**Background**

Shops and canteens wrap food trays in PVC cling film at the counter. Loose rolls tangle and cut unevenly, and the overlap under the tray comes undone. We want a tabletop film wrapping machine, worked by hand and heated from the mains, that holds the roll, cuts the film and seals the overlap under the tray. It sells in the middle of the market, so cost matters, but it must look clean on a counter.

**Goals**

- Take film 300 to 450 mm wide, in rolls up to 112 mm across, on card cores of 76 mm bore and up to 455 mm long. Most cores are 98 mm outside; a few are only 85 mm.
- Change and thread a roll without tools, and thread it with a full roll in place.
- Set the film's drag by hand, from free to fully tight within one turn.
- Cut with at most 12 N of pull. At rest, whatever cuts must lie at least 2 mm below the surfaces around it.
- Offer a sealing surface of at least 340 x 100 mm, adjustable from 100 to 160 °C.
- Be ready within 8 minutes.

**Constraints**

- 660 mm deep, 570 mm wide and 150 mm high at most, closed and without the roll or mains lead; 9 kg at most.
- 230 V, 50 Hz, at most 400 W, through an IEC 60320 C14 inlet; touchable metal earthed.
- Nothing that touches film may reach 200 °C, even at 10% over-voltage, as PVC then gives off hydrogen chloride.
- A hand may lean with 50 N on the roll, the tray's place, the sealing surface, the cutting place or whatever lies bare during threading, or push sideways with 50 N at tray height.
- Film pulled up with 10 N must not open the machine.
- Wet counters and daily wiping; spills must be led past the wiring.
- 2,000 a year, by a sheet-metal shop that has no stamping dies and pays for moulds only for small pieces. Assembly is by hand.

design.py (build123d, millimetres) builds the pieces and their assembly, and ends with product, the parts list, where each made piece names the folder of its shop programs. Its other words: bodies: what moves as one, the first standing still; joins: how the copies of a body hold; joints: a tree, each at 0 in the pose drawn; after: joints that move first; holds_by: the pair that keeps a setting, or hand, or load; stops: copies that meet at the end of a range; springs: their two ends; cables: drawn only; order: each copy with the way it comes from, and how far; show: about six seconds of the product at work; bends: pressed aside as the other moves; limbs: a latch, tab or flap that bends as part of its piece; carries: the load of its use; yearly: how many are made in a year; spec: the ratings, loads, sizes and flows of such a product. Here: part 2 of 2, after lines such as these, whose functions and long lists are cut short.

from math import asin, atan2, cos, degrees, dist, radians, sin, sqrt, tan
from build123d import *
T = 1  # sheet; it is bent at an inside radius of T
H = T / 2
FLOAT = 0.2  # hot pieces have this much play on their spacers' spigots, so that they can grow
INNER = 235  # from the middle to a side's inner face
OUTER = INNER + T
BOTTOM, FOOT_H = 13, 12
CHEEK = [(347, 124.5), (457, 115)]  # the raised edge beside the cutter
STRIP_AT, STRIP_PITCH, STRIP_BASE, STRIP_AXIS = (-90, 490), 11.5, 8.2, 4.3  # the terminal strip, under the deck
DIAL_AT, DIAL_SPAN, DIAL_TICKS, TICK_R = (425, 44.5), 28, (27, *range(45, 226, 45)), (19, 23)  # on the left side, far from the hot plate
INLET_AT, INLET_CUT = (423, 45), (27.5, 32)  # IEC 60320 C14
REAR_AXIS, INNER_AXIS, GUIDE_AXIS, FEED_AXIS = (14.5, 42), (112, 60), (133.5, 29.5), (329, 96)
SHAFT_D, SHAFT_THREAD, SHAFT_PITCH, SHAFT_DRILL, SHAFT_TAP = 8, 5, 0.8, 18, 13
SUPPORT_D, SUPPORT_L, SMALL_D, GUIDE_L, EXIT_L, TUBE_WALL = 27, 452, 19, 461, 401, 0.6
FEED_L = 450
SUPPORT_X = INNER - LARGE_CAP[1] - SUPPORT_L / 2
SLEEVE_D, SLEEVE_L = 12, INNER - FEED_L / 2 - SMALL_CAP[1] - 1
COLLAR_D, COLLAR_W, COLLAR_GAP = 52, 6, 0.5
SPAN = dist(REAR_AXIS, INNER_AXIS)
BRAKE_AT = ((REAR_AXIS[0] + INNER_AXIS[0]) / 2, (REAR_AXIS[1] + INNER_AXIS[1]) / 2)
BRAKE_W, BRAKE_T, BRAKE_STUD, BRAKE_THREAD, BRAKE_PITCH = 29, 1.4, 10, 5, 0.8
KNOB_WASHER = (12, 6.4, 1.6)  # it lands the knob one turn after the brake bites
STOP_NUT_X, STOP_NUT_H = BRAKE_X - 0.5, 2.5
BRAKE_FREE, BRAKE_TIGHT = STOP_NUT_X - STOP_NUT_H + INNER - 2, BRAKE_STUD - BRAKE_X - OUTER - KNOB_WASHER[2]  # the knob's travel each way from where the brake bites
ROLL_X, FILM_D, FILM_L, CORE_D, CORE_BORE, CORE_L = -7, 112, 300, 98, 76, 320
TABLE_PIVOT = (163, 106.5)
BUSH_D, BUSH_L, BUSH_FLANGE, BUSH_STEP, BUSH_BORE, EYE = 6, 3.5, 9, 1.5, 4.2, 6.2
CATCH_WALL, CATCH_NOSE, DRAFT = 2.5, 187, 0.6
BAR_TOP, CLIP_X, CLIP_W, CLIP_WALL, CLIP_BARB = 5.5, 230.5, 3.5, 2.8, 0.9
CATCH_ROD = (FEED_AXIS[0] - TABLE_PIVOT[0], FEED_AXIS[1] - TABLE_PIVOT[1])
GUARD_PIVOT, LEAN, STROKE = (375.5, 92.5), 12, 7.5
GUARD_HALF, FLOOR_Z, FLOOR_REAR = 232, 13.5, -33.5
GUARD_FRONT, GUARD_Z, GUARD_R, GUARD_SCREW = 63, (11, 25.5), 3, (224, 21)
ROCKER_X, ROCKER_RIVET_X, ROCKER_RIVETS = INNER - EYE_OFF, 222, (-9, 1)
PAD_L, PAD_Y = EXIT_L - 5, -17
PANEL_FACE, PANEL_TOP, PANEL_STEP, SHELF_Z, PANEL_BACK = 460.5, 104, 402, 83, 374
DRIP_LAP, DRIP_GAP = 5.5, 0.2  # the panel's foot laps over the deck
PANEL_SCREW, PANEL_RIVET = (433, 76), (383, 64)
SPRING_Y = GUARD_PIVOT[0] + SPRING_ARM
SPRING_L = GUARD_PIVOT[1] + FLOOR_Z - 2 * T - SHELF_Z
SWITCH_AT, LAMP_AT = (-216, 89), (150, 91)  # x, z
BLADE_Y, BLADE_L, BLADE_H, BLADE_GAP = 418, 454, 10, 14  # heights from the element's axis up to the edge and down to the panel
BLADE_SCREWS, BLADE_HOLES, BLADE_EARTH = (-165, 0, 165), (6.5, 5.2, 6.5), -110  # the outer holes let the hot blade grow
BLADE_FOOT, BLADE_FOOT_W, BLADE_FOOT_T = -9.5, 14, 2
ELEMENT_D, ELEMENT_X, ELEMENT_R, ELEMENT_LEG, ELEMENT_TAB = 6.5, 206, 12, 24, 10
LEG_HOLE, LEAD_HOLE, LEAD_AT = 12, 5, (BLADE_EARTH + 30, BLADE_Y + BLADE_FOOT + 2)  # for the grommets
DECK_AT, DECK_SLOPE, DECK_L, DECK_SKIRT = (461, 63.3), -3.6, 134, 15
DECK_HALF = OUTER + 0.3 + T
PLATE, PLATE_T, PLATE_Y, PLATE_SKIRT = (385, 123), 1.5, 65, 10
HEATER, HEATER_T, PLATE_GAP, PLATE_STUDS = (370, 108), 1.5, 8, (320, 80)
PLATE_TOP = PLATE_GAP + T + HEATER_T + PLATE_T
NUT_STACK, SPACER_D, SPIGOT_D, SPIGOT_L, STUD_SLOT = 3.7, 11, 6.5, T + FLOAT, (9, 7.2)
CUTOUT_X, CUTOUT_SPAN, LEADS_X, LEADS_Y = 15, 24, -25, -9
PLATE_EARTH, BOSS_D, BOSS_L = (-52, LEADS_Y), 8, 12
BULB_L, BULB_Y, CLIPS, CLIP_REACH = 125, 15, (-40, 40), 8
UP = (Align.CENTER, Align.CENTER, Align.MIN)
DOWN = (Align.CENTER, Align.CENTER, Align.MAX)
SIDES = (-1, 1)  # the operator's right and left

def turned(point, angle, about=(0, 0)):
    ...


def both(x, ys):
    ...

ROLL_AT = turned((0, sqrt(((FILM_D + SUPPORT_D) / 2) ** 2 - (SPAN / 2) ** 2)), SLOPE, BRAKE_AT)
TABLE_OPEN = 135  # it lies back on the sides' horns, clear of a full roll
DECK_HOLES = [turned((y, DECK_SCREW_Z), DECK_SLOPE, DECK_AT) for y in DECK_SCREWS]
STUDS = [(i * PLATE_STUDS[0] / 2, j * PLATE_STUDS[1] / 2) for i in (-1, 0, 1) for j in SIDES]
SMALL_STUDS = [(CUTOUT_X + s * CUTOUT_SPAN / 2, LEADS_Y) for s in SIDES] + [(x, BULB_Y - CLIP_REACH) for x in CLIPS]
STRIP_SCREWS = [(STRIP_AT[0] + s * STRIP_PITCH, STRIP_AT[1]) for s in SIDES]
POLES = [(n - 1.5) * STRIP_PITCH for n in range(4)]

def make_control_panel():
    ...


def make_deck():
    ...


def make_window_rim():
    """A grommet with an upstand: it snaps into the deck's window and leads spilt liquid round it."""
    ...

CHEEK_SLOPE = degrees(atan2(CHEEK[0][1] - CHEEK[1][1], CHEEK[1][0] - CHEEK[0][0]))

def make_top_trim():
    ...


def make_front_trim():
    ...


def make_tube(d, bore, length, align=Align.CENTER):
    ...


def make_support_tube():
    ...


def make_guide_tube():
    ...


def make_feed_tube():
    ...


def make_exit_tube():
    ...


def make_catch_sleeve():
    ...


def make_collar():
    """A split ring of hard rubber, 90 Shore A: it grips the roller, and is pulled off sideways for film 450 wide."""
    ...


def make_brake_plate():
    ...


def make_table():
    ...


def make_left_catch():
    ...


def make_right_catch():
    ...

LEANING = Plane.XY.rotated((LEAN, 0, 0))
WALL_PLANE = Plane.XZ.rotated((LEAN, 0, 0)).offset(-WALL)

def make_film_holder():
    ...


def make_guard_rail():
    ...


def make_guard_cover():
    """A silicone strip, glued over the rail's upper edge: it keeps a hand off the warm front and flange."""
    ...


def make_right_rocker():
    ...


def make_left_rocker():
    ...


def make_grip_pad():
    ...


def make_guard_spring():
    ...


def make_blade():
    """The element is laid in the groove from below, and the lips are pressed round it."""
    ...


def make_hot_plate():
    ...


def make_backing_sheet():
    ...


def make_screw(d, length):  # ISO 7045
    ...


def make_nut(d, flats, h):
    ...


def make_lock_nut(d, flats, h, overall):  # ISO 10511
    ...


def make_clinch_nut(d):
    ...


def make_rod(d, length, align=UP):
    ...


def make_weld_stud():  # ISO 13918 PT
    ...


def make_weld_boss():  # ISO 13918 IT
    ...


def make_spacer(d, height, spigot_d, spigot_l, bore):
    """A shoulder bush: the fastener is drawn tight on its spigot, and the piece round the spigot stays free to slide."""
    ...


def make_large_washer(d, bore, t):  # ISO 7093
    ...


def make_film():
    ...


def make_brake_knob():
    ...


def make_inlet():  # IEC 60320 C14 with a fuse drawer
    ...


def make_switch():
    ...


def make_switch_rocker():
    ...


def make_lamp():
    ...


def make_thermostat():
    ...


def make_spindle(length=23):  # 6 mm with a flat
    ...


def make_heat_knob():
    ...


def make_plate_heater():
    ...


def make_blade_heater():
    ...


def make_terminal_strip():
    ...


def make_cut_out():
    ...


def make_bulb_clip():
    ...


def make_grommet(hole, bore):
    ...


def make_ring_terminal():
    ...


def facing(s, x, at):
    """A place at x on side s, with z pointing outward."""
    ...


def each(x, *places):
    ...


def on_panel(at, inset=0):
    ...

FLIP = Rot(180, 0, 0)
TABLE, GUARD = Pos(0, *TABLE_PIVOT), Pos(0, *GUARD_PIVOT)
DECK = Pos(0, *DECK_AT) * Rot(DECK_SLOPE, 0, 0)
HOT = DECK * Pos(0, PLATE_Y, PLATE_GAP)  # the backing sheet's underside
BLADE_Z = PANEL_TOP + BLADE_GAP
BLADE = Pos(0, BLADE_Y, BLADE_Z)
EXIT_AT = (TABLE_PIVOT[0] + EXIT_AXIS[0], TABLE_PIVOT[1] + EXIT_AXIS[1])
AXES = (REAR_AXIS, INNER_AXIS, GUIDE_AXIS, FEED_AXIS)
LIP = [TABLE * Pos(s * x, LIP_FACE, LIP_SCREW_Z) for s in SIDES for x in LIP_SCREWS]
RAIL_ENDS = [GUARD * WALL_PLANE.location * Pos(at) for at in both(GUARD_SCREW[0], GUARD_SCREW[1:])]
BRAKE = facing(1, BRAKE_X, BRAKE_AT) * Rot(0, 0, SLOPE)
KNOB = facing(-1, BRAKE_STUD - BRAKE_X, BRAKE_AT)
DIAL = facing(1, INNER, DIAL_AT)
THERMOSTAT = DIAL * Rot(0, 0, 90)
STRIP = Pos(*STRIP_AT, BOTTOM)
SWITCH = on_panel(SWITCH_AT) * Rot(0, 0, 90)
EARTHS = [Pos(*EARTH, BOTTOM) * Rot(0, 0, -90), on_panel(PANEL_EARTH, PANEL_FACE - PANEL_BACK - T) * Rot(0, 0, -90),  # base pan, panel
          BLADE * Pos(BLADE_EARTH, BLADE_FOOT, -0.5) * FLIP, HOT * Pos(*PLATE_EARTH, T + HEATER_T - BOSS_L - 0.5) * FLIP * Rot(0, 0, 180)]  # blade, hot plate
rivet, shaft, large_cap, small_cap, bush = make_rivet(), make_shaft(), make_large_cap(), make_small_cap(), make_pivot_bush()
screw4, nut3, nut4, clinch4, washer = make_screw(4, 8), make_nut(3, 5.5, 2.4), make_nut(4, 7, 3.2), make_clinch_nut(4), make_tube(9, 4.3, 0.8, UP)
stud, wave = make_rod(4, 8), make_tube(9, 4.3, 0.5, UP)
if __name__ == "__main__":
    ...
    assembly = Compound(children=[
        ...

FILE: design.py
        *[Pos(s * (INNER + H), *CHEEK[1]) * Rot(90 - CHEEK_SLOPE, 0, 0) * make_top_trim() for s in SIDES],  # Top trim
        *[Pos(s * (INNER + H), *CHEEK[1]) * Rot(0, 180, 0) * make_front_trim() for s in SIDES],  # Front trim
        *[facing(1, 0, at) * shaft for at in AXES],  # Shaft
        *[place * make_screw(5, 10) for place in each(OUTER, *AXES)],  # Shaft screw

        *[facing(1, SUPPORT_X, at) * make_support_tube() for at in AXES[:2]],  # Support tube
        *[facing(s, SUPPORT_L / 2 + s * SUPPORT_X, at) * large_cap for at in AXES[:2] for s in SIDES],  # Large cap
        facing(1, 0, GUIDE_AXIS) * make_guide_tube(),  # Guide tube-1
        facing(1, 0, FEED_AXIS) * make_feed_tube(),  # Feed tube-1
        facing(1, 0, EXIT_AT) * make_exit_tube(),  # Exit tube-1
        *[place * small_cap for place in each(GUIDE_L / 2, GUIDE_AXIS) + each(FEED_L / 2, FEED_AXIS) + each(EXIT_L / 2, EXIT_AT)],  # Small cap
        *[place * make_catch_sleeve() for place in each(INNER - 0.5 - SLEEVE_L / 2, FEED_AXIS)],  # Catch sleeve
        *[facing(s, CORE_L / 2 + COLLAR_GAP + s * ROLL_X, INNER_AXIS) * make_collar() for s in SIDES],  # Collar
        BRAKE * make_brake_plate(),  # Brake plate-1
        facing(-1, INNER, BRAKE_AT) * FLIP * make_clinch_nut(BRAKE_THREAD),  # Brake nut-1
        KNOB * make_brake_knob(),  # Brake knob-1
        KNOB * Pos(0, 0, -KNOB_WASHER[2]) * make_tube(*KNOB_WASHER, UP),  # Knob washer-1
        KNOB * Pos(0, 0, -BRAKE_STUD) * make_rod(BRAKE_THREAD, BRAKE_STUD + 10),  # Brake stud-1
        facing(-1, -STOP_NUT_X, BRAKE_AT) * make_nut(BRAKE_THREAD, 8, STOP_NUT_H),  # Stop nut-1
        facing(1, ROLL_X, ROLL_AT) * make_film(),  # Film-1
        facing(1, ROLL_X, ROLL_AT) * make_tube(CORE_D, CORE_BORE, CORE_L),  # Film core-1
        TABLE * make_table(),  # Table-1
        TABLE * make_right_catch(),  # Right catch-1
        TABLE * make_left_catch(),  # Left catch-1
        *[place * Pos(0, -T, 0) * Rot(90, 0, 0) * screw4 for place in LIP],  # Catch screw
        *[place * Pos(0, CATCH_WALL, 0) * Rot(-90, 0, 0) * nut4 for place in LIP],  # Catch nut
        *[place * bush for place in each(OUTER, TABLE_PIVOT) + [p * FLIP for p in each(INNER, GUARD_PIVOT)]],  # Pivot bush
        *[place * make_screw(4, 12) for place in each(OUTER + BUSH_L, TABLE_PIVOT) + each(OUTER, GUARD_PIVOT)],  # Pivot screw
        *[place * FLIP * washer for place in each(INNER, TABLE_PIVOT) + each(INNER - BUSH_L, GUARD_PIVOT)],  # Pivot washer
        *[place * FLIP * make_lock_nut(4, 7, 3.2, 5) for place in each(INNER - 0.8, TABLE_PIVOT) + each(INNER - BUSH_L - 0.8, GUARD_PIVOT)],  # Pivot nut
        GUARD * make_film_holder(),  # Film holder-1
        GUARD * make_guard_rail(),  # Guard rail-1
        GUARD * LEANING.location * Pos(0, GUARD_FRONT - H, GUARD_Z[1]) * make_guard_cover(),  # Guard cover-1
        GUARD * make_right_rocker(),  # Right rocker-1
        GUARD * make_left_rocker(),  # Left rocker-1
        GUARD * Pos(0, PAD_Y, FLOOR_Z) * make_grip_pad(),  # Grip pad-1
        *[GUARD * Pos(x, y, FLOOR_Z) * rivet for x, y in both(ROCKER_RIVET_X, ROCKER_RIVETS)],  # Rocker rivet
        *[place * make_screw(3, 8) for place in RAIL_ENDS],  # Guard screw
        *[place * Pos(0, 0, -2 * T) * FLIP * make_lock_nut(3, 5.5, 2.4, 4) for place in RAIL_ENDS],  # Guard nut
        *[Pos(s * ROCKER_RIVET_X, SPRING_Y, SHELF_Z) * make_guard_spring() for s in SIDES],  # Guard spring
        *[Pos(s * ROCKER_RIVET_X, SPRING_Y, z) * way * stud for z, way in ((SHELF_Z - T, Pos()), (SHELF_Z + SPRING_L + T, FLIP)) for s in SIDES],  # Spring stud
        Pos() * make_control_panel(),  # Control panel-1
        *[place * make_screw(4, 6) for place in each(OUTER, PANEL_SCREW)],  # Panel screw
        *[place * FLIP * clinch4 for place in each(INNER - T, PANEL_SCREW)],  # Panel nut
        BLADE * make_blade(),  # Blade-1
        BLADE * make_blade_heater(),  # Blade heater-1
        *[BLADE * Pos(x, BLADE_FOOT) * FLIP * make_spacer(9, BLADE_GAP, 5, BLADE_FOOT_T + FLOAT, 3.2) for x in BLADE_SCREWS],  # Blade spacer
        *[BLADE * Pos(x, BLADE_FOOT, BLADE_FOOT_T + FLOAT) * make_large_washer(9, 3.2, 0.8) for x in BLADE_SCREWS],  # Blade washer
        *[BLADE * Pos(x, BLADE_FOOT, BLADE_FOOT_T + FLOAT + 0.8) * make_screw(3, 20) for x in BLADE_SCREWS],  # Blade screw
        *[Pos(x, BLADE_Y + BLADE_FOOT, PANEL_TOP - T) * FLIP * make_clinch_nut(3) for x in BLADE_SCREWS],  # Blade nut
        *[Pos(s * ELEMENT_X, BLADE_Y, PANEL_TOP) * make_grommet(LEG_HOLE, ELEMENT_D) for s in SIDES],  # Grommet
        Pos(*LEAD_AT, PANEL_TOP) * make_grommet(LEAD_HOLE, 2.2),  # Lead grommet-1
        SWITCH * make_switch(),  # Switch-1
        SWITCH * Pos(0, 0, 1) * Rot(0, 10, 0) * make_switch_rocker(),  # Switch rocker-1
        on_panel(LAMP_AT) * make_lamp(),  # Heat lamp-1
        on_panel(LAMP_AT) * make_rod(6.5, 3.1),  # Lamp lens-1
        on_panel(LAMP_AT, T) * FLIP * make_nut(10, 13, 2),  # Lamp nut-1
        THERMOSTAT * make_thermostat(),  # Thermostat-1
        DIAL * make_spindle(),  # Thermostat spindle-1
        DIAL * make_heat_knob(),  # Heat knob-1
        *[THERMOSTAT * Pos(s * DIAL_SPAN / 2, 0, T) * make_screw(4, 6) for s in SIDES],  # Thermostat screw
        facing(-1, OUTER, INLET_AT) * make_inlet(),  # Mains inlet-1
        STRIP * make_terminal_strip(),  # Terminal strip-1
        *[Pos(*at, BOTTOM + STRIP_BASE) * make_screw(3, 12) for at in STRIP_SCREWS],  # Strip screw
        *[Pos(*at, FOOT_H) * FLIP * make_clinch_nut(3) for at in STRIP_SCREWS],  # Strip nut
        *[place * Pos(0, 0, -T) * stud for place in EARTHS[:2]],  # Earth stud
        *[place * make_screw(4, 10) for place in (BLADE * Pos(BLADE_EARTH, BLADE_FOOT, BLADE_FOOT_T), EARTHS[3] * Pos(0, 0, 1.25))],  # Earth screw
        *[place * make_tube(8, 4.3, 0.5, DOWN) for place in EARTHS[2:]],  # Tooth washer
        *[place * make_ring_terminal() for place in EARTHS],  # Earth terminal
        *[place * Pos(0, 0, 0.75) * wave for place in EARTHS],  # Earth washer
        *[place * Pos(0, 0, 1.25) * nut4 for place in EARTHS[:3]],  # Earth nut
        DECK * make_deck(),  # Deck-1
        DECK * Pos(0, PLATE_Y) * make_window_rim(),  # Window rim-1
        *[place * make_screw(4, 6) for place in each(DECK_HALF, *DECK_HOLES)],  # Deck screw
        *[place * FLIP * clinch4 for place in each(INNER, *DECK_HOLES)],  # Deck nut
        DECK * Pos(0, PLATE_Y, PLATE_TOP) * make_hot_plate(),  # Hot plate-1
        HOT * Pos(0, 0, T) * make_plate_heater(),  # Plate heater-1
        HOT * make_backing_sheet(),  # Backing sheet-1
        *[HOT * Pos(x, y, T + HEATER_T) * FLIP * make_weld_stud() for x, y in STUDS],  # Plate stud
        HOT * Pos(*PLATE_EARTH, T + HEATER_T) * FLIP * make_weld_boss(),  # Earth boss-1
        *[HOT * Pos(at) * FLIP * wave for at in STUDS],  # Heater washer
        *[HOT * Pos(x, y, -0.5) * FLIP * nut4 for x, y in STUDS],  # Heater nut
        *[HOT * Pos(x, y, -PLATE_GAP) * make_spacer(SPACER_D, PLATE_GAP - NUT_STACK, SPIGOT_D, SPIGOT_L, 4.3) for x, y in STUDS],  # Plate spacer

        *[HOT * Pos(x, y, -PLATE_GAP - SPIGOT_L) * FLIP * make_large_washer(12, 4.3, 1) for x, y in STUDS],  # Plate washer
        *[HOT * Pos(x, y, -PLATE_GAP - SPIGOT_L - 1) * FLIP * nut4 for x, y in STUDS],  # Plate nut
        HOT * Pos(CUTOUT_X, LEADS_Y) * FLIP * make_cut_out(),  # Thermal cut-out-1
        HOT * facing(1, 0, (BULB_Y, -2)) * make_rod(4, BULB_L, Align.CENTER),  # Sensing bulb-1
        *[HOT * Pos(x, BULB_Y) * FLIP * make_bulb_clip() for x in CLIPS],  # Bulb clip
        *[HOT * Pos(x, y, T) * FLIP * make_rod(3, 8) for x, y in SMALL_STUDS],  # Sensor stud
        *[HOT * Pos(x, y, -0.8) * FLIP * nut3 for x, y in SMALL_STUDS],  # Sensor nut
    ])

STAINLESS, GALVANISED, ACETAL = "stainless steel 304", "galvanised steel DX51D", "acetal (POM)"
HARD = ("stainless steel 420", "stainless steel")  # a clinch part must be harder than its sheet
X, Y, Z = [1, 0, 0], [0, 1, 0], [0, 0, 1]
JAWS = {f"{side} {jaw} jaw": (side, s, j) for side, s in zip(("right", "left"), SIDES) for jaw, j in (("rear", -1), ("front", 1))}
JAW_BEND = 8
JAWS_OPEN = dict.fromkeys(JAWS, JAW_BEND)
LEAVES, LEAF_L, LEAF_BEND = {"rear leaf": -1, "front leaf": 1}, SPAN / 2 - 8, 1.3  # the halves of the brake plate
KNOB_RANGE = [360 * travel / BRAKE_PITCH for travel in (-BRAKE_FREE, BRAKE_TIGHT)]


def made(names, material, finish, **more):
    return {name: {"folder": name.lower().replace(" ", "_"), "material": material, "finish": finish, **more} for name in names}


def bought(names, what, material=None, finish=None, **more):
    return {name: {"bought": what, **({"material": material, "finish": finish} if material else {}), **more} for name in names}


def thread(male, d, pitch, start, end):
    return {"male": male, "d": d, "pitch": pitch, "from": list(start), "to": list(end)}


def copies(name, *numbers):
    """The copies with these numbers; one number alone is a count."""
    return [f"{name}-{n}" for n in (range(1, numbers[0] + 1) if len(numbers) == 1 else numbers)]


def put(names, way=Z, travel=30):
    return {"put": [names] if isinstance(names, str) else names, "from": list(way), "travel": travel}


def outside(names, travel=20, sign=1):
    """Steps for copies on both sides: the first half comes from the right, the second from the left."""
    return [put(names[:len(names) // 2], (-sign, 0, 0), travel), put(names[len(names) // 2:], (sign, 0, 0), travel)]


def inside(names, *path):
    """Steps for a right and a left copy that come from inside the frame; path is that of the right one."""
    return [{"put": [name], "path": [[-s * x, y, z] for x, y, z in path]} for name, s in zip(names, SIDES)]


def earth(n, way, *last):
    return [put(name, way) for name in (f"Earth terminal-{n}", f"Earth washer-{n}", *(last or [f"Earth nut-{n}"]))]


def group(name, first, *steps):
    return {"group": name, "steps": [{"put": [first]}, *steps]}

def hinge(name, at, on="frame", **more):
    return {"name": name, "type": "hinge", "on": on, "moves": name, "at": [0, *at], "axis": X, **more}


def spot(place, *at):
    return tuple((place * Pos(*at)).position)


def wire(finish, *points, d=2.2):
    ways = [(Vector(points[min(i + 1, len(points) - 1)]) - Vector(points[max(i - 1, 0)])).normalized() for i in range(len(points))]
    return {"d": d, "finish": finish, "through": [["frame", list(p), list(w)] for p, w in zip(points, ways)]}


ROLLERS = {"rear roller": ["Support tube-1", *copies("Large cap", 1, 2)], "inner roller": ["Support tube-2", *copies("Large cap", 3, 4)],
           "guide roller": ["Guide tube-1", *copies("Small cap", 1, 2)], "feed roller": ["Feed tube-1", *copies("Small cap", 3, 4)],
           "exit roller": ["Exit tube-1", *copies("Small cap", 5, 6)]}
FILM_PULL = 210  # the film that is drawn for one tray
DECK_UP, WALL_BACK = tuple(Plane(DECK).z_dir), tuple(WALL_PLANE.z_dir)
DECK_DOWN, DOWNWARD = [-v for v in DECK_UP], (0, 0, -1)

# Terminals
INLET_L, INLET_N, INLET_E = (spot(facing(-1, OUTER, INLET_AT), x, y, -32) for x, y in ((-7, 3), (7, 3), (0, 7)))  # IEC 60320 C14: from outside, earth up, the fused live is on the left
SWITCH_L, SWITCH_N, ON_L, ON_N = (spot(SWITCH, x, y, -20) for x in (0, 7) for y in (-5.5, 5.5))
DIAL_IN, DIAL_OUT = (spot(THERMOSTAT, x, -28, -21) for x in (10, -10))
CUT_IN, CUT_OUT = (spot(HOT, CUTOUT_X + x, LEADS_Y, -22) for x in (6, -6))
PLATE_L, PLATE_N = (spot(HOT, LEADS_X + x, LEADS_Y, T - 19) for x in (6, -6))
LAMP_L, LAMP_N = (spot(on_panel(LAMP_AT), x, 0, -45) for x in (-2, 2))
BLADE_N, BLADE_LIVE = (spot(BLADE, s * ELEMENT_X, 0, -ELEMENT_LEG - ELEMENT_TAB) for s in SIDES)
PAN_E, PANEL_E, BLADE_E, PLATE_E = (spot(place, 17, 0, 2.2) for place in EARTHS)
# the ways into the strip's poles: earth, neutral, switched live, and live behind the thermostat; a tab takes one wire, a clamp or ring two
REAR, FRONT = ({pole: [spot(STRIP, x, s * y, STRIP_AXIS) for y in (25, 6)] for pole, x in zip("ENLT", POLES)} for s in SIDES)
LIVE, NEUTRAL, GREEN = "brown silicone", "blue silicone", "green silicone"

product = {
    "name": "Cling film hand wrapper",
    "yearly": 2000,
    "pieces": {
        **made(["Right side", "Left side", "Table", "Deck", "Control panel", "Film holder", "Right rocker", "Left rocker"], STAINLESS, "brushed stainless steel"),
        **made(["Support tube", "Guide tube", "Feed tube", "Exit tube"], STAINLESS, "polished stainless steel"),
        **made(["Rear rail", "Middle rail", "Table rail", "Base pan"], GALVANISED, "zinc steel"),
        **made(["Backing sheet"], "aluminium 3003-H14", "aluminium"),
        **made(["Large cap"], ACETAL, "black plastic"),
        **made(["Small cap"], "PA6", "black plastic"),  # nylon, as the exit roller's caps run on the catches' acetal pins
        **made(["Right catch", "Left catch", "Catch sleeve"], ACETAL, "black plastic"),
        **made(["Collar", "Grip pad", "Top trim", "Front trim"], "rubber EPDM", "black rubber"),
        **made(["Window rim", "Guard cover"], "silicone", "black rubber"),
        **made(["Guard rail"], STAINLESS, "brushed stainless steel"),  # bare, so that the cover's glue holds
        **made(["Hot plate"], "aluminium 3003-H14", "#55555a ptfe"),
        **made(["Blade"], "aluminium 6063-T6", "black ptfe", set=True),
        **made(["Rating plate"], "aluminium 1050-H14", "aluminium"),
        **made(["Brake plate"], "spring steel", "blackened steel"),
        **made(["Guard spring"], STAINLESS, "stainless steel"),
        **made(["Pivot bush"], "brass C360", "brass"),
        **made(["Shaft"], "free-cutting steel 11SMnPb30", "zinc steel",
               threads=[thread(False, SHAFT_THREAD, SHAFT_PITCH, (0, 0, s * INNER), (0, 0, s * (INNER - SHAFT_TAP))) for s in SIDES]),
        **bought(["Shaft screw"], "ISO7045 M5x10"),
        **bought(["Pivot screw"], "ISO7045 M4x12"),
        **bought(["Foot screw", "Catch screw"], "ISO7045 M4x8"),
        **bought(["Panel screw", "Deck screw", "Thermostat screw"], "ISO7045 M4x6"),
        **bought(["Earth screw"], "ISO7045 M4x10"),
        **bought(["Blade screw"], "ISO7045 M3x20"),
        **bought(["Strip screw"], "ISO7045 M3x12"),
        **bought(["Guard screw"], "ISO7045 M3x8"),
        **bought(["Catch nut", "Earth nut", "Heater nut", "Plate nut"], "ISO4032 M4"),
        **bought(["Stop nut"], "ISO4035 M5"),
        **bought(["Sensor nut"], "ISO4032 M3"),
        **bought(["Pivot nut"], "ISO10511 M4"),
        **bought(["Guard nut"], "ISO10511 M3"),
        **bought(["Pivot washer"], "ISO7089 M4"),
        **bought(["Knob washer"], "ISO7089 M6"),
        **bought(["Blade washer"], "large or penny washer ISO7093 M3, 9 x 0.8, zinc steel", "mild steel", "zinc steel", grams=0.3),
        **bought(["Earth washer", "Heater washer"], "DIN137 M4"),
        **bought(["Plate washer"], "large or penny washer ISO7093 M4, 12 x 1, zinc steel", "mild steel", "zinc steel", grams=0.8),
        **bought(["Tooth washer"], "serrated lock washer DIN 6798 A M4, 8 x 0.5", STAINLESS, "stainless steel", grams=0.1),
        **bought(["Strip nut"], "CLINCH M3"),
        **bought(["Foot nut"], "CLINCH M4"),
        **bought(["Brake nut"], "CLINCH M5", *HARD),
        **bought(["Panel nut", "Deck nut"], "CLINCH M4", *HARD),
        **bought(["Blade nut"], "CLINCH M3", *HARD),
        **bought(["Plate stud"], "flanged weld stud M4 x 20, aluminium", "aluminium 5052-H32", "aluminium", grams=0.7, threads=[thread(True, 4, 0.7, (0, 0, 1.5), (0, 0, 20))]),
        **bought(["Earth boss"], "tapped weld stud 8 x 12, M4, aluminium", "aluminium 5052-H32", "aluminium", grams=1.3, threads=[thread(False, 4, 0.7, (0, 0, BOSS_L), (0, 0, 2))]),
        **bought(["Spring stud", "Earth stud"], "STUD M4x8", *HARD),
        **bought(["Sensor stud"], "STUD M3x8"),
        **bought(["Rail rivet", "Side rivet", "Rocker rivet"], "stainless blind rivet 3.2 x 6, dome, grip 0.5 to 3", STAINLESS, "stainless steel", grams=0.6, set=True),
        **bought(["Foot"], "rubber foot 20 x 12, screw hole M4, 9 kg", "rubber", "black rubber", grams=4),
        **bought(["Brake knob"], "six-lobe knob 30 with M5 x 10 stud", "phenolic plastic", "black plastic", grams=9),
        **bought(["Brake stud"], "six-lobe knob 30 with M5 x 10 stud", "steel", "brass", grams=4, threads=[thread(True, BRAKE_THREAD, BRAKE_PITCH, (0, 0, 0), (0, 0, BRAKE_STUD))]),
        **bought(["Mains inlet"], "IEC 60320 C14 appliance inlet 250 V 10 A, snap-in, with fuse 3 A 5 x 20", "pa6", "black plastic", grams=18),
        **bought(["Switch"], "snap-in rocker switch with neon light, 2-pole, 230 V 6 A", "pa66", "black plastic", grams=5.2),
        **bought(["Switch rocker"], "snap-in rocker switch with neon light, 2-pole, 230 V 6 A", "pc", "red plastic", grams=1.8),
        **bought(["Heat lamp"], "neon pilot lamp 230 V, M10, red", "brass", "nickel", grams=10, threads=[thread(True, 10, 0.75, (0, 0, 0), (0, 0, -28))]),
        **bought(["Lamp lens"], "neon pilot lamp 230 V, M10, red", "pc", "red plastic", grams=0.1),
        **bought(["Lamp nut"], "panel nut M10 x 0.75", "brass", "nickel", grams=1.2, threads=[thread(False, 10, 0.75, (0, 0, 0), (0, 0, 2))]),
        **bought(["Thermostat"], "capillary thermostat 50-200 C, spindle stopped at 160 C, 250 V 16 A", "steel and steatite", "zinc steel", grams=65,
                 threads=[thread(False, 4, 0.7, (s * DIAL_SPAN / 2, 0, 0), (s * DIAL_SPAN / 2, 0, -6.5)) for s in SIDES]),
        **bought(["Thermostat spindle"], "capillary thermostat 50-200 C, spindle stopped at 160 C, 250 V 16 A", "zinc steel", "zinc steel", grams=6),
        **bought(["Sensing bulb"], "capillary thermostat 50-200 C, spindle stopped at 160 C, 250 V 16 A", "copper", "copper", grams=12),  # on its tube, 1000 long
        **bought(["Heat knob"], "control knob 20 x 16 for a 6 mm D shaft, phenolic", "phenolic plastic", "black plastic", grams=6),
        **bought(["Bulb clip"], "saddle clip 4 mm, steel", "zinc steel", "zinc steel", grams=1),
        **bought(["Thermal cut-out"], "ceramic bimetal thermal cut-out 190 C, opens when hot, manual reset, 250 V 10 A", "steatite ceramic", "white ceramic", grams=8),
        **bought(["Plate heater"], "mica heating plate 230 V 250 W, 370 x 108", "mica", "grey ceramic", grams=130),
        **bought(["Blade heater"], "sheathed heating element 230 V 70 W with thermal fuse, 6.5 across, sealed cold legs 412 apart", "stainless steel", "stainless steel", grams=58),
        **bought(["Terminal strip"], "terminal strip, 4 poles, 6 mm2, 450 V, 41 A", "pa6", "white plastic", grams=22),
        **bought(["Plate spacer"], "steatite shoulder bush M4, 11 x 4.3, spigot 6.5 x 1.2", "steatite ceramic", "white ceramic", grams=1),
        **bought(["Blade spacer"], "steatite shoulder bush M3, 9 x 14, spigot 5 x 2.2", "steatite ceramic", "white ceramic", grams=2.1),
        **bought(["Grommet"], "silicone grommet for a 12 mm hole, bore 6.5, 1 mm panel", "silicone", "black rubber", grams=0.6),
        **bought(["Lead grommet"], "silicone grommet for a 5 mm hole, bore 2.2, 1 mm panel", "silicone", "black rubber", grams=0.2),
        **bought(["Earth terminal"], "ring tongue terminal M4 for 1.5 mm2, heat-proof", "nickel-plated steel", "nickel", grams=0.6),
        **bought(["Film"], "roll of cling film 300 wide", "PVC", "#dba800 plastic", grams=1000, prop=True),
        **bought(["Film core"], "roll of cling film 300 wide", "card", "#9b7a52 card", grams=550, prop=True),
    },
    "bodies": {
        "frame": [],
        **ROLLERS,
        **{f"collar {n}": [f"Collar-{n}"] for n in (1, 2)},
        "roll": ["Film-1", "Film core-1"],
        "brake knob": ["Brake knob-1", "Knob washer-1", "Brake stud-1", "Stop nut-1"],
        "brake plate": ["Brake plate-1"],
        "table": ["Table-1", "Right catch-1", "Left catch-1", *copies("Catch screw", 4), *copies("Catch nut", 4)],
        "guard": ["Film holder-1", "Guard rail-1", "Guard cover-1", "Right rocker-1", "Left rocker-1", "Grip pad-1", *copies("Rocker rivet", 4), *copies("Spring stud", 3, 4),
                  *copies("Guard screw", 2), *copies("Guard nut", 2)],
        "switch": ["Switch rocker-1"],
        "heat dial": ["Thermostat spindle-1", "Heat knob-1"],
    },
    "joins": [
        *[[cap, tube, "press"] for tube, *caps in ROLLERS.values() for cap in caps],
        *[[part, host, "press"] for parts, host in (  # nuts and studs are clinched: the sheet flows into their groove
            (copies("Foot nut", 1, 2), "Rear rail-1"), ([*copies("Foot nut", 3, 4), *copies("Strip nut", 2), "Earth stud-1"], "Base pan-1"),
            ([*copies("Deck nut", 1, 2), "Brake nut-1"], "Right side-1"), (copies("Deck nut", 3, 4), "Left side-1"),
            (copies("Panel nut", 2) + copies("Blade nut", 3) + copies("Spring stud", 2) + ["Earth stud-2"], "Control panel-1"), (copies("Sensor stud", 4), "Backing sheet-1"),
            (["Spring stud-3"], "Right rocker-1"), (["Spring stud-4"], "Left rocker-1"), (["Heat knob-1"], "Thermostat spindle-1")) for part in parts],
        *[[f"{trim} trim-{n}", side, "clamp"] for trim in ("Top", "Front") for n, side in ((1, "Right side-1"), (2, "Left side-1"))],
        *[[clip, "Sensing bulb-1", "clamp"] for clip in copies("Bulb clip", 2)],
        *[[part, "Control panel-1", "snap"] for part in ("Switch-1", *copies("Grommet", 2), "Lead grommet-1")],
        *[[stud, "Hot plate-1", "weld"] for stud in (*copies("Plate stud", 6), "Earth boss-1")],  # capacitor discharge
        ["Mains inlet-1", "Right side-1", "snap"], ["Window rim-1", "Deck-1", "snap"], ["Blade heater-1", "Blade-1", "crimp"],
        ["Stop nut-1", "Brake stud-1", "glue"],  # thread lock
        ["Knob washer-1", "Brake knob-1", "glue"], ["Guard cover-1", "Guard rail-1", "glue"],
        ["Rating plate-1", "Right side-1", "glue"], ["Grip pad-1", "Film holder-1", "glue"],
    ],
    "joints": [
        *[hinge(name, at) for name, at in zip(ROLLERS, AXES)],
        *[{**hinge(f"collar {n}", INNER_AXIS, "inner roller", axis=[s, 0, 0], holds_by=[f"Collar-{n}", "Support tube-2"]), "type": "slide",  # further in for a shorter roll
           "range": [-COLLAR_GAP, (SUPPORT_L - CORE_L) / 2 + s * (SUPPORT_X - ROLL_X) - COLLAR_GAP - COLLAR_W]} for n, s in zip((1, 2), SIDES)],
        hinge("roll", ROLL_AT, lifts_off=True),  # it has no spindle, but lies on the two support rollers and turns them
        hinge("table", TABLE_PIVOT, range=[0, TABLE_OPEN], holds_by="hand", after=JAWS_OPEN),  # it swings on to the sides' horns
        hinge("exit roller", EXIT_AT, on="table"),
        hinge("guard", GUARD_PIVOT, axis=[-1, 0, 0], range=[0, STROKE]),  # the lip meets the film at 2.5 degrees, the blade at 5
        {**hinge("brake knob", BRAKE_AT), "type": "screw", "pitch": BRAKE_PITCH, "range": KNOB_RANGE, "after": dict.fromkeys(LEAVES, LEAF_BEND), "holds_by": ["Brake stud-1", "Brake nut-1"]},
        {**hinge("brake plate", BRAKE_AT), "type": "slide", "range": [-BRAKE_FREE, 0], "after": {"brake knob": KNOB_RANGE[0]}},
        {**hinge("switch", (0, 0)), "at": spot(SWITCH, 0, 0, 1), "axis": list(Plane(SWITCH).y_dir), "range": [-20, 0]},
        {**hinge("heat dial", (0, 0)), "at": spot(DIAL, 0, 0, 0), "axis": [-1, 0, 0], "range": [-135, 63]},
    ],
    "limbs": [  # a pull of about 25 N on the table's lip spreads the jaws, and the knob bows the brake plate; they bend all along, not about one root
        *[{"name": name, "of": f"{side.title()} catch-1", "axis": [j, 0, 0], "range": [0, JAW_BEND], "at": [s * (CLIP_X + CLIP_W / 2), FEED_AXIS[0] + 2 * j, FEED_AXIS[1] + 7.2],
           "box": [[-OUTER, CATCH_ROD[0] + min(2 * j, 11 * j), CATCH_ROD[1] - 10], [OUTER, CATCH_ROD[0] + max(2 * j, 11 * j), CATCH_ROD[1] + 10]]} for name, (side, s, j) in JAWS.items()],
        *[{"name": name, "of": "Brake plate-1", "axis": list(Plane(BRAKE).y_dir * s), "range": [0, LEAF_BEND], "at": spot(BRAKE, s * LEAF_L, 0, BRAKE_T / 2),
           "box": [[min(0, s * LEAF_L), -BRAKE_W, -1], [max(0, s * LEAF_L), BRAKE_W, BRAKE_T + 1]]} for name, s in LEAVES.items()],
    ],
    "stops": [
        {"joint": "table", "at": 0, "between": ["Table-1", "Right side-1"]},
        {"joint": "table", "at": TABLE_OPEN, "between": ["Table-1", "Right side-1"]},
        {"joint": "guard", "at": 0, "between": ["Right rocker-1", "Control panel-1"]},
        {"joint": "guard", "at": STROKE, "between": ["Guard rail-1", "Control panel-1"]},
        {"joint": "brake knob", "at": KNOB_RANGE[0], "between": ["Stop nut-1", "Brake nut-1"]},
        {"joint": "brake knob", "at": KNOB_RANGE[1], "between": ["Knob washer-1", "Right side-1"]},
    ],
    "bends": [["Grip pad-1", "Exit tube-1"]],
    "springs": [{"copy": spring, "from": ["frame", [s * ROCKER_RIVET_X, SPRING_Y, SHELF_Z]], "to": ["guard", [s * ROCKER_RIVET_X, SPRING_Y, SHELF_Z + SPRING_L]]}
                for spring, s in zip(copies("Guard spring", 2), SIDES)],
    "cables": [  # 0.75 mm2; those to the hot plate are long enough to lay the deck beside the machine
        wire(GREEN, INLET_E, (-186, 426, 48), (-192, 455, 22), PAN_E),
        wire(GREEN, PAN_E, (-185, 460, 17), (-120, 452, 17), *REAR["E"]),
        wire(GREEN, PANEL_E, (-136, 388, 24), (-112, 440, 20), *REAR["E"]),
        wire(GREEN, BLADE_E, (LEAD_AT[0] - 4, LEAD_AT[1], BLADE_Z - 4), (*LEAD_AT, PANEL_TOP + 3), (*LEAD_AT, PANEL_TOP - 6), (*LEAD_AT, PANEL_TOP - 16), (-110, 398, 45), (-134, 384, 28), PANEL_E),
        wire(GREEN, PLATE_E, spot(HOT, -78, LEADS_Y, -18), (-150, 545, 30), (-125, 560, 18), *FRONT["E"]),
        wire(LIVE, INLET_L, (-196, 432, 58), (-220, 429, 72), SWITCH_L),
        wire(NEUTRAL, INLET_N, (-192, 416, 56), (-188, 426, 74), (-206, 430, 82), SWITCH_N),
        wire(LIVE, ON_L, (-200, 431, 96), (-160, 432, 70), (-90, 445, 26), *REAR["L"]),
        wire(NEUTRAL, ON_N, (-216, 428, 97), (-170, 426, 80), (-102, 442, 28), *REAR["N"]),
        wire(NEUTRAL, BLADE_N, (-203, 416, 72), (-160, 415, 55), (-100, 446, 22), *REAR["N"]),
        wire(LIVE, BLADE_LIVE, (200, 418, 74), (120, 425, 40), (-60, 440, 20), *REAR["L"]),
        wire(LIVE, DIAL_IN, (210, 470, 50), (150, 545, 20), (-60, 545, 18), *FRONT["L"]),
        wire(LIVE, DIAL_OUT, (208, 468, 30), (150, 470, 18), (-45, 452, 18), *REAR["T"]),
        wire(LIVE, CUT_IN, (26, 524, 34), (20, 565, 22), (-50, 555, 22), *FRONT["T"]),
        wire(LIVE, CUT_OUT, (5, 516, 36), (-14, 516, 38), PLATE_L),
        wire(NEUTRAL, PLATE_N, (-34, 524, 36), (-45, 572, 26), (-90, 560, 20), *FRONT["N"]),
        wire(LIVE, LAMP_L, (145, 405, 75), (80, 420, 26), (-50, 446, 22), *REAR["T"], d=1.4),
        wire(NEUTRAL, LAMP_N, (138, 407, 78), (90, 450, 26), (20, 535, 16), (-75, 535, 24), *FRONT["N"], d=1.4),
        # no wire, but the thermostat's capillary tube; its spare length is coiled on the base pan
        wire("copper", spot(DIAL, 0, 0, -30), (180, 432, 42), (140, 500, 30), (90, 540, 32), *[spot(HOT, BULB_L / 2 + x, BULB_Y, z) for x, z in ((8, -14), (6, -4), (0, -2))], d=1.5),
    ],
    "order": [
        {"put": ["Rear rail-1", "Middle rail-1"]},
        put(copies("Foot nut", 1, 2)),
        {"group": "knob", "steps": [{"put": ["Brake knob-1", "Brake stud-1"]}, put("Knob washer-1", X)]},
        group("right side", "Right side-1", put([*copies("Deck nut", 1, 2), "Brake nut-1"], X), put("@knob", (-1, 0, 0)), put("Stop nut-1", X)),
        group("left side", "Left side-1", put(copies("Deck nut", 3, 4), (-1, 0, 0))),
        put("@right side"), put("@left side"), put(copies("Rail rivet", 8), DOWNWARD),
        group("pan", "Base pan-1", put(copies("Foot nut", 3, 4)), put([*copies("Strip nut", 2), "Earth stud-1"], DOWNWARD), put("Terminal strip-1"), put(copies("Strip screw", 2))),
        put("@pan", DOWNWARD, 50), put("Table rail-1"),
        *outside(copies("Side rivet", 1, 2, 3, 4, 6, 7, 8, 9)),
        put(copies("Foot", 4), DOWNWARD), put(copies("Foot screw", 4), DOWNWARD),
        {"put": ["Thermostat-1", "Thermostat spindle-1"], "path": [[-24, 0, 0], [0, 0, 110]]}, put(copies("Thermostat screw", 2), X), put("Heat knob-1", X),
        group("cutter", "Blade heater-1", put("Blade-1"), put("Earth screw-1"), put("Tooth washer-1", DOWNWARD), *earth(3, DOWNWARD)),
        group("panel", "Control panel-1", *outside(copies("Panel nut", 2), sign=-1), put(copies("Blade nut", 3) + copies("Spring stud", 2), DOWNWARD),
              put("Earth stud-2", (0, -1, 0)), *earth(2, Y), put([*copies("Grommet", 2), "Lead grommet-1"]), put(["Switch-1", "Switch rocker-1"], Y),
              put(["Heat lamp-1", "Lamp lens-1"], Y, 50), put("Lamp nut-1", (0, -1, 0), 46),
              put(copies("Blade spacer", 3)), put("@cutter", Z, 45), put(copies("Blade washer", 3)), put(copies("Blade screw", 3))),

        # the panel goes in with its leads on; the inlet's are drawn out through its hole and pushed on; all meet at the strip while the deck is off
        put("@panel", Z, 120), *outside(["Panel screw-1", "Side rivet-5", "Panel screw-2", "Side rivet-10"]), put("Mains inlet-1", (-1, 0, 0), 40), *earth(1, Z),
        group("sensors", "Backing sheet-1", put(copies("Sensor stud", 4), DECK_UP), put("Thermal cut-out-1", DECK_DOWN), put(copies("Sensor nut", 2), DECK_DOWN)),
        group("rim", "Deck-1", put("Window rim-1", DECK_UP)),
        group("deck", "Hot plate-1", put([*copies("Plate stud", 6), "Earth boss-1"], DECK_DOWN), put("Plate heater-1", DECK_DOWN), put("@sensors", DECK_DOWN),
              *[put(copies(name, 6), DECK_DOWN) for name in ("Heater washer", "Heater nut", "Plate spacer")], put("@rim", DECK_DOWN, 40),
              *[put(copies(name, 6), DECK_DOWN) for name in ("Plate washer", "Plate nut")], put("Tooth washer-2", DECK_DOWN), *earth(4, DECK_DOWN, "Earth screw-2"),
              put("Sensing bulb-1", DECK_DOWN), put(copies("Bulb clip", 2), DECK_DOWN), put(copies("Sensor nut", 3, 4), DECK_DOWN)),  # through the window, beside the machine
        {"put": ["@deck"], "path": [[0, *turned((DRIP_LAP + 2, 0), DECK_SLOPE)], [0, 0, 90]]}, *outside(copies("Deck screw", 4)),
        put(copies("Guard spring", 2)),
        group("right rocker", "Right rocker-1", put("Spring stud-3")), group("left rocker", "Left rocker-1", put("Spring stud-4")),
        group("guard", "Film holder-1", put("@right rocker", DOWNWARD), put("@left rocker", DOWNWARD), put(copies("Rocker rivet", 4)), put("Grip pad-1"),
              put("Guard rail-1", [-v for v in WALL_BACK], 50), put(copies("Guard screw", 2), WALL_BACK), put(copies("Guard nut", 2), [-v for v in WALL_BACK], 10),
              put("Guard cover-1", tuple(LEANING.z_dir)),
              *outside(copies("Pivot bush", 3, 4))),
        put("@guard", Z, 70), *outside(copies("Pivot screw", 3, 4)),
        *[step for name in ("Pivot washer", "Pivot nut") for step in inside(copies(name, 3, 4), (8.5, 0, 0), (0, -25, 0), (0, 0, -110))],
        group("guide", "Guide tube-1", *outside(copies("Small cap", 1, 2)), put("Shaft-3", X, 480)),
        group("feed", "Feed tube-1", *outside(copies("Small cap", 3, 4)), put("Shaft-4", X, 480), *outside(copies("Catch sleeve", 2), 40)),
        group("rear", "Support tube-1", *outside(copies("Large cap", 1, 2)), put("Shaft-1", X, 480)),
        group("inner", "Support tube-2", *outside(copies("Collar", 2), 100), *outside(copies("Large cap", 3, 4)), put("Shaft-2", X, 480)),
        group("cradle", "Brake plate-1", put("@rear", X), put("@inner", X)),
        put("@guide", Z, 100), put("@feed", Z, 50), put("@cradle", Z, 90), *outside(copies("Shaft screw", 8)),
        group("exit", "Exit tube-1", *outside(copies("Small cap", 5, 6)), *outside(["Right catch-1", "Left catch-1"])),

        group("table", "Table-1", put("@exit", Y), put(copies("Catch nut", 1, 3), DOWNWARD), *outside(copies("Catch nut", 2, 4)),
              put(copies("Catch screw", 4), (0, -1, 0)), *outside(copies("Pivot bush", 1, 2), sign=-1)),
        put("@table", Z, 50), *outside(copies("Pivot screw", 1, 2)),
        *[step for name in ("Pivot washer", "Pivot nut") for step in inside(copies(name, 1, 2), (8.5, 0, 0), (0, 0, -16), (0, -17, 0), (0, 0, 60))],
        put(copies("Front trim", 2), Z, 60), put(copies("Top trim", 2)), put("Rating plate-1", (-1, 0, 0)),
        put(["Film-1", "Film core-1"], Z, 120),
    ],
    "show": [
        {"move": JAWS_OPEN, "seconds": 0.2}, {"move": {"table": 100}, "seconds": 1}, {"move": {"table": 0}, "seconds": 0.8},
        {"move": dict.fromkeys(JAWS, 0), "seconds": 0.2}, {"move": {"brake knob": KNOB_RANGE[1], **dict.fromkeys(LEAVES, LEAF_BEND), "heat dial": 60, "switch": -20}, "seconds": 0.7}, {"light": True, "seconds": 0.3},
        {"move": {name: degrees(2 * FILM_PULL / d) for name, d in zip(["roll", *ROLLERS], [-FILM_D, SUPPORT_D, SUPPORT_D, SMALL_D, -SMALL_D, SMALL_D])}, "seconds": 2, "steady": True},
        {"move": {"guard": STROKE}, "seconds": 0.6}, {"move": {"guard": 0}, "seconds": 0.4},
    ],
    "carries": [{"on": ["Table-1"], "newtons": 50}, {"on": ["Hot plate-1"], "newtons": 50}],
    "spec": {"size": [514, 595, None], "volts": 230, "watts": 320, "hot": {"Plate heater-1": 190, "Blade heater-1": 151},
             "loads": [{"on": tube, "newtons": 70} for tube in copies("Support tube", 2)] + [{"joint": name, "newtons": 50} for name in ("table", "guard")]},
}
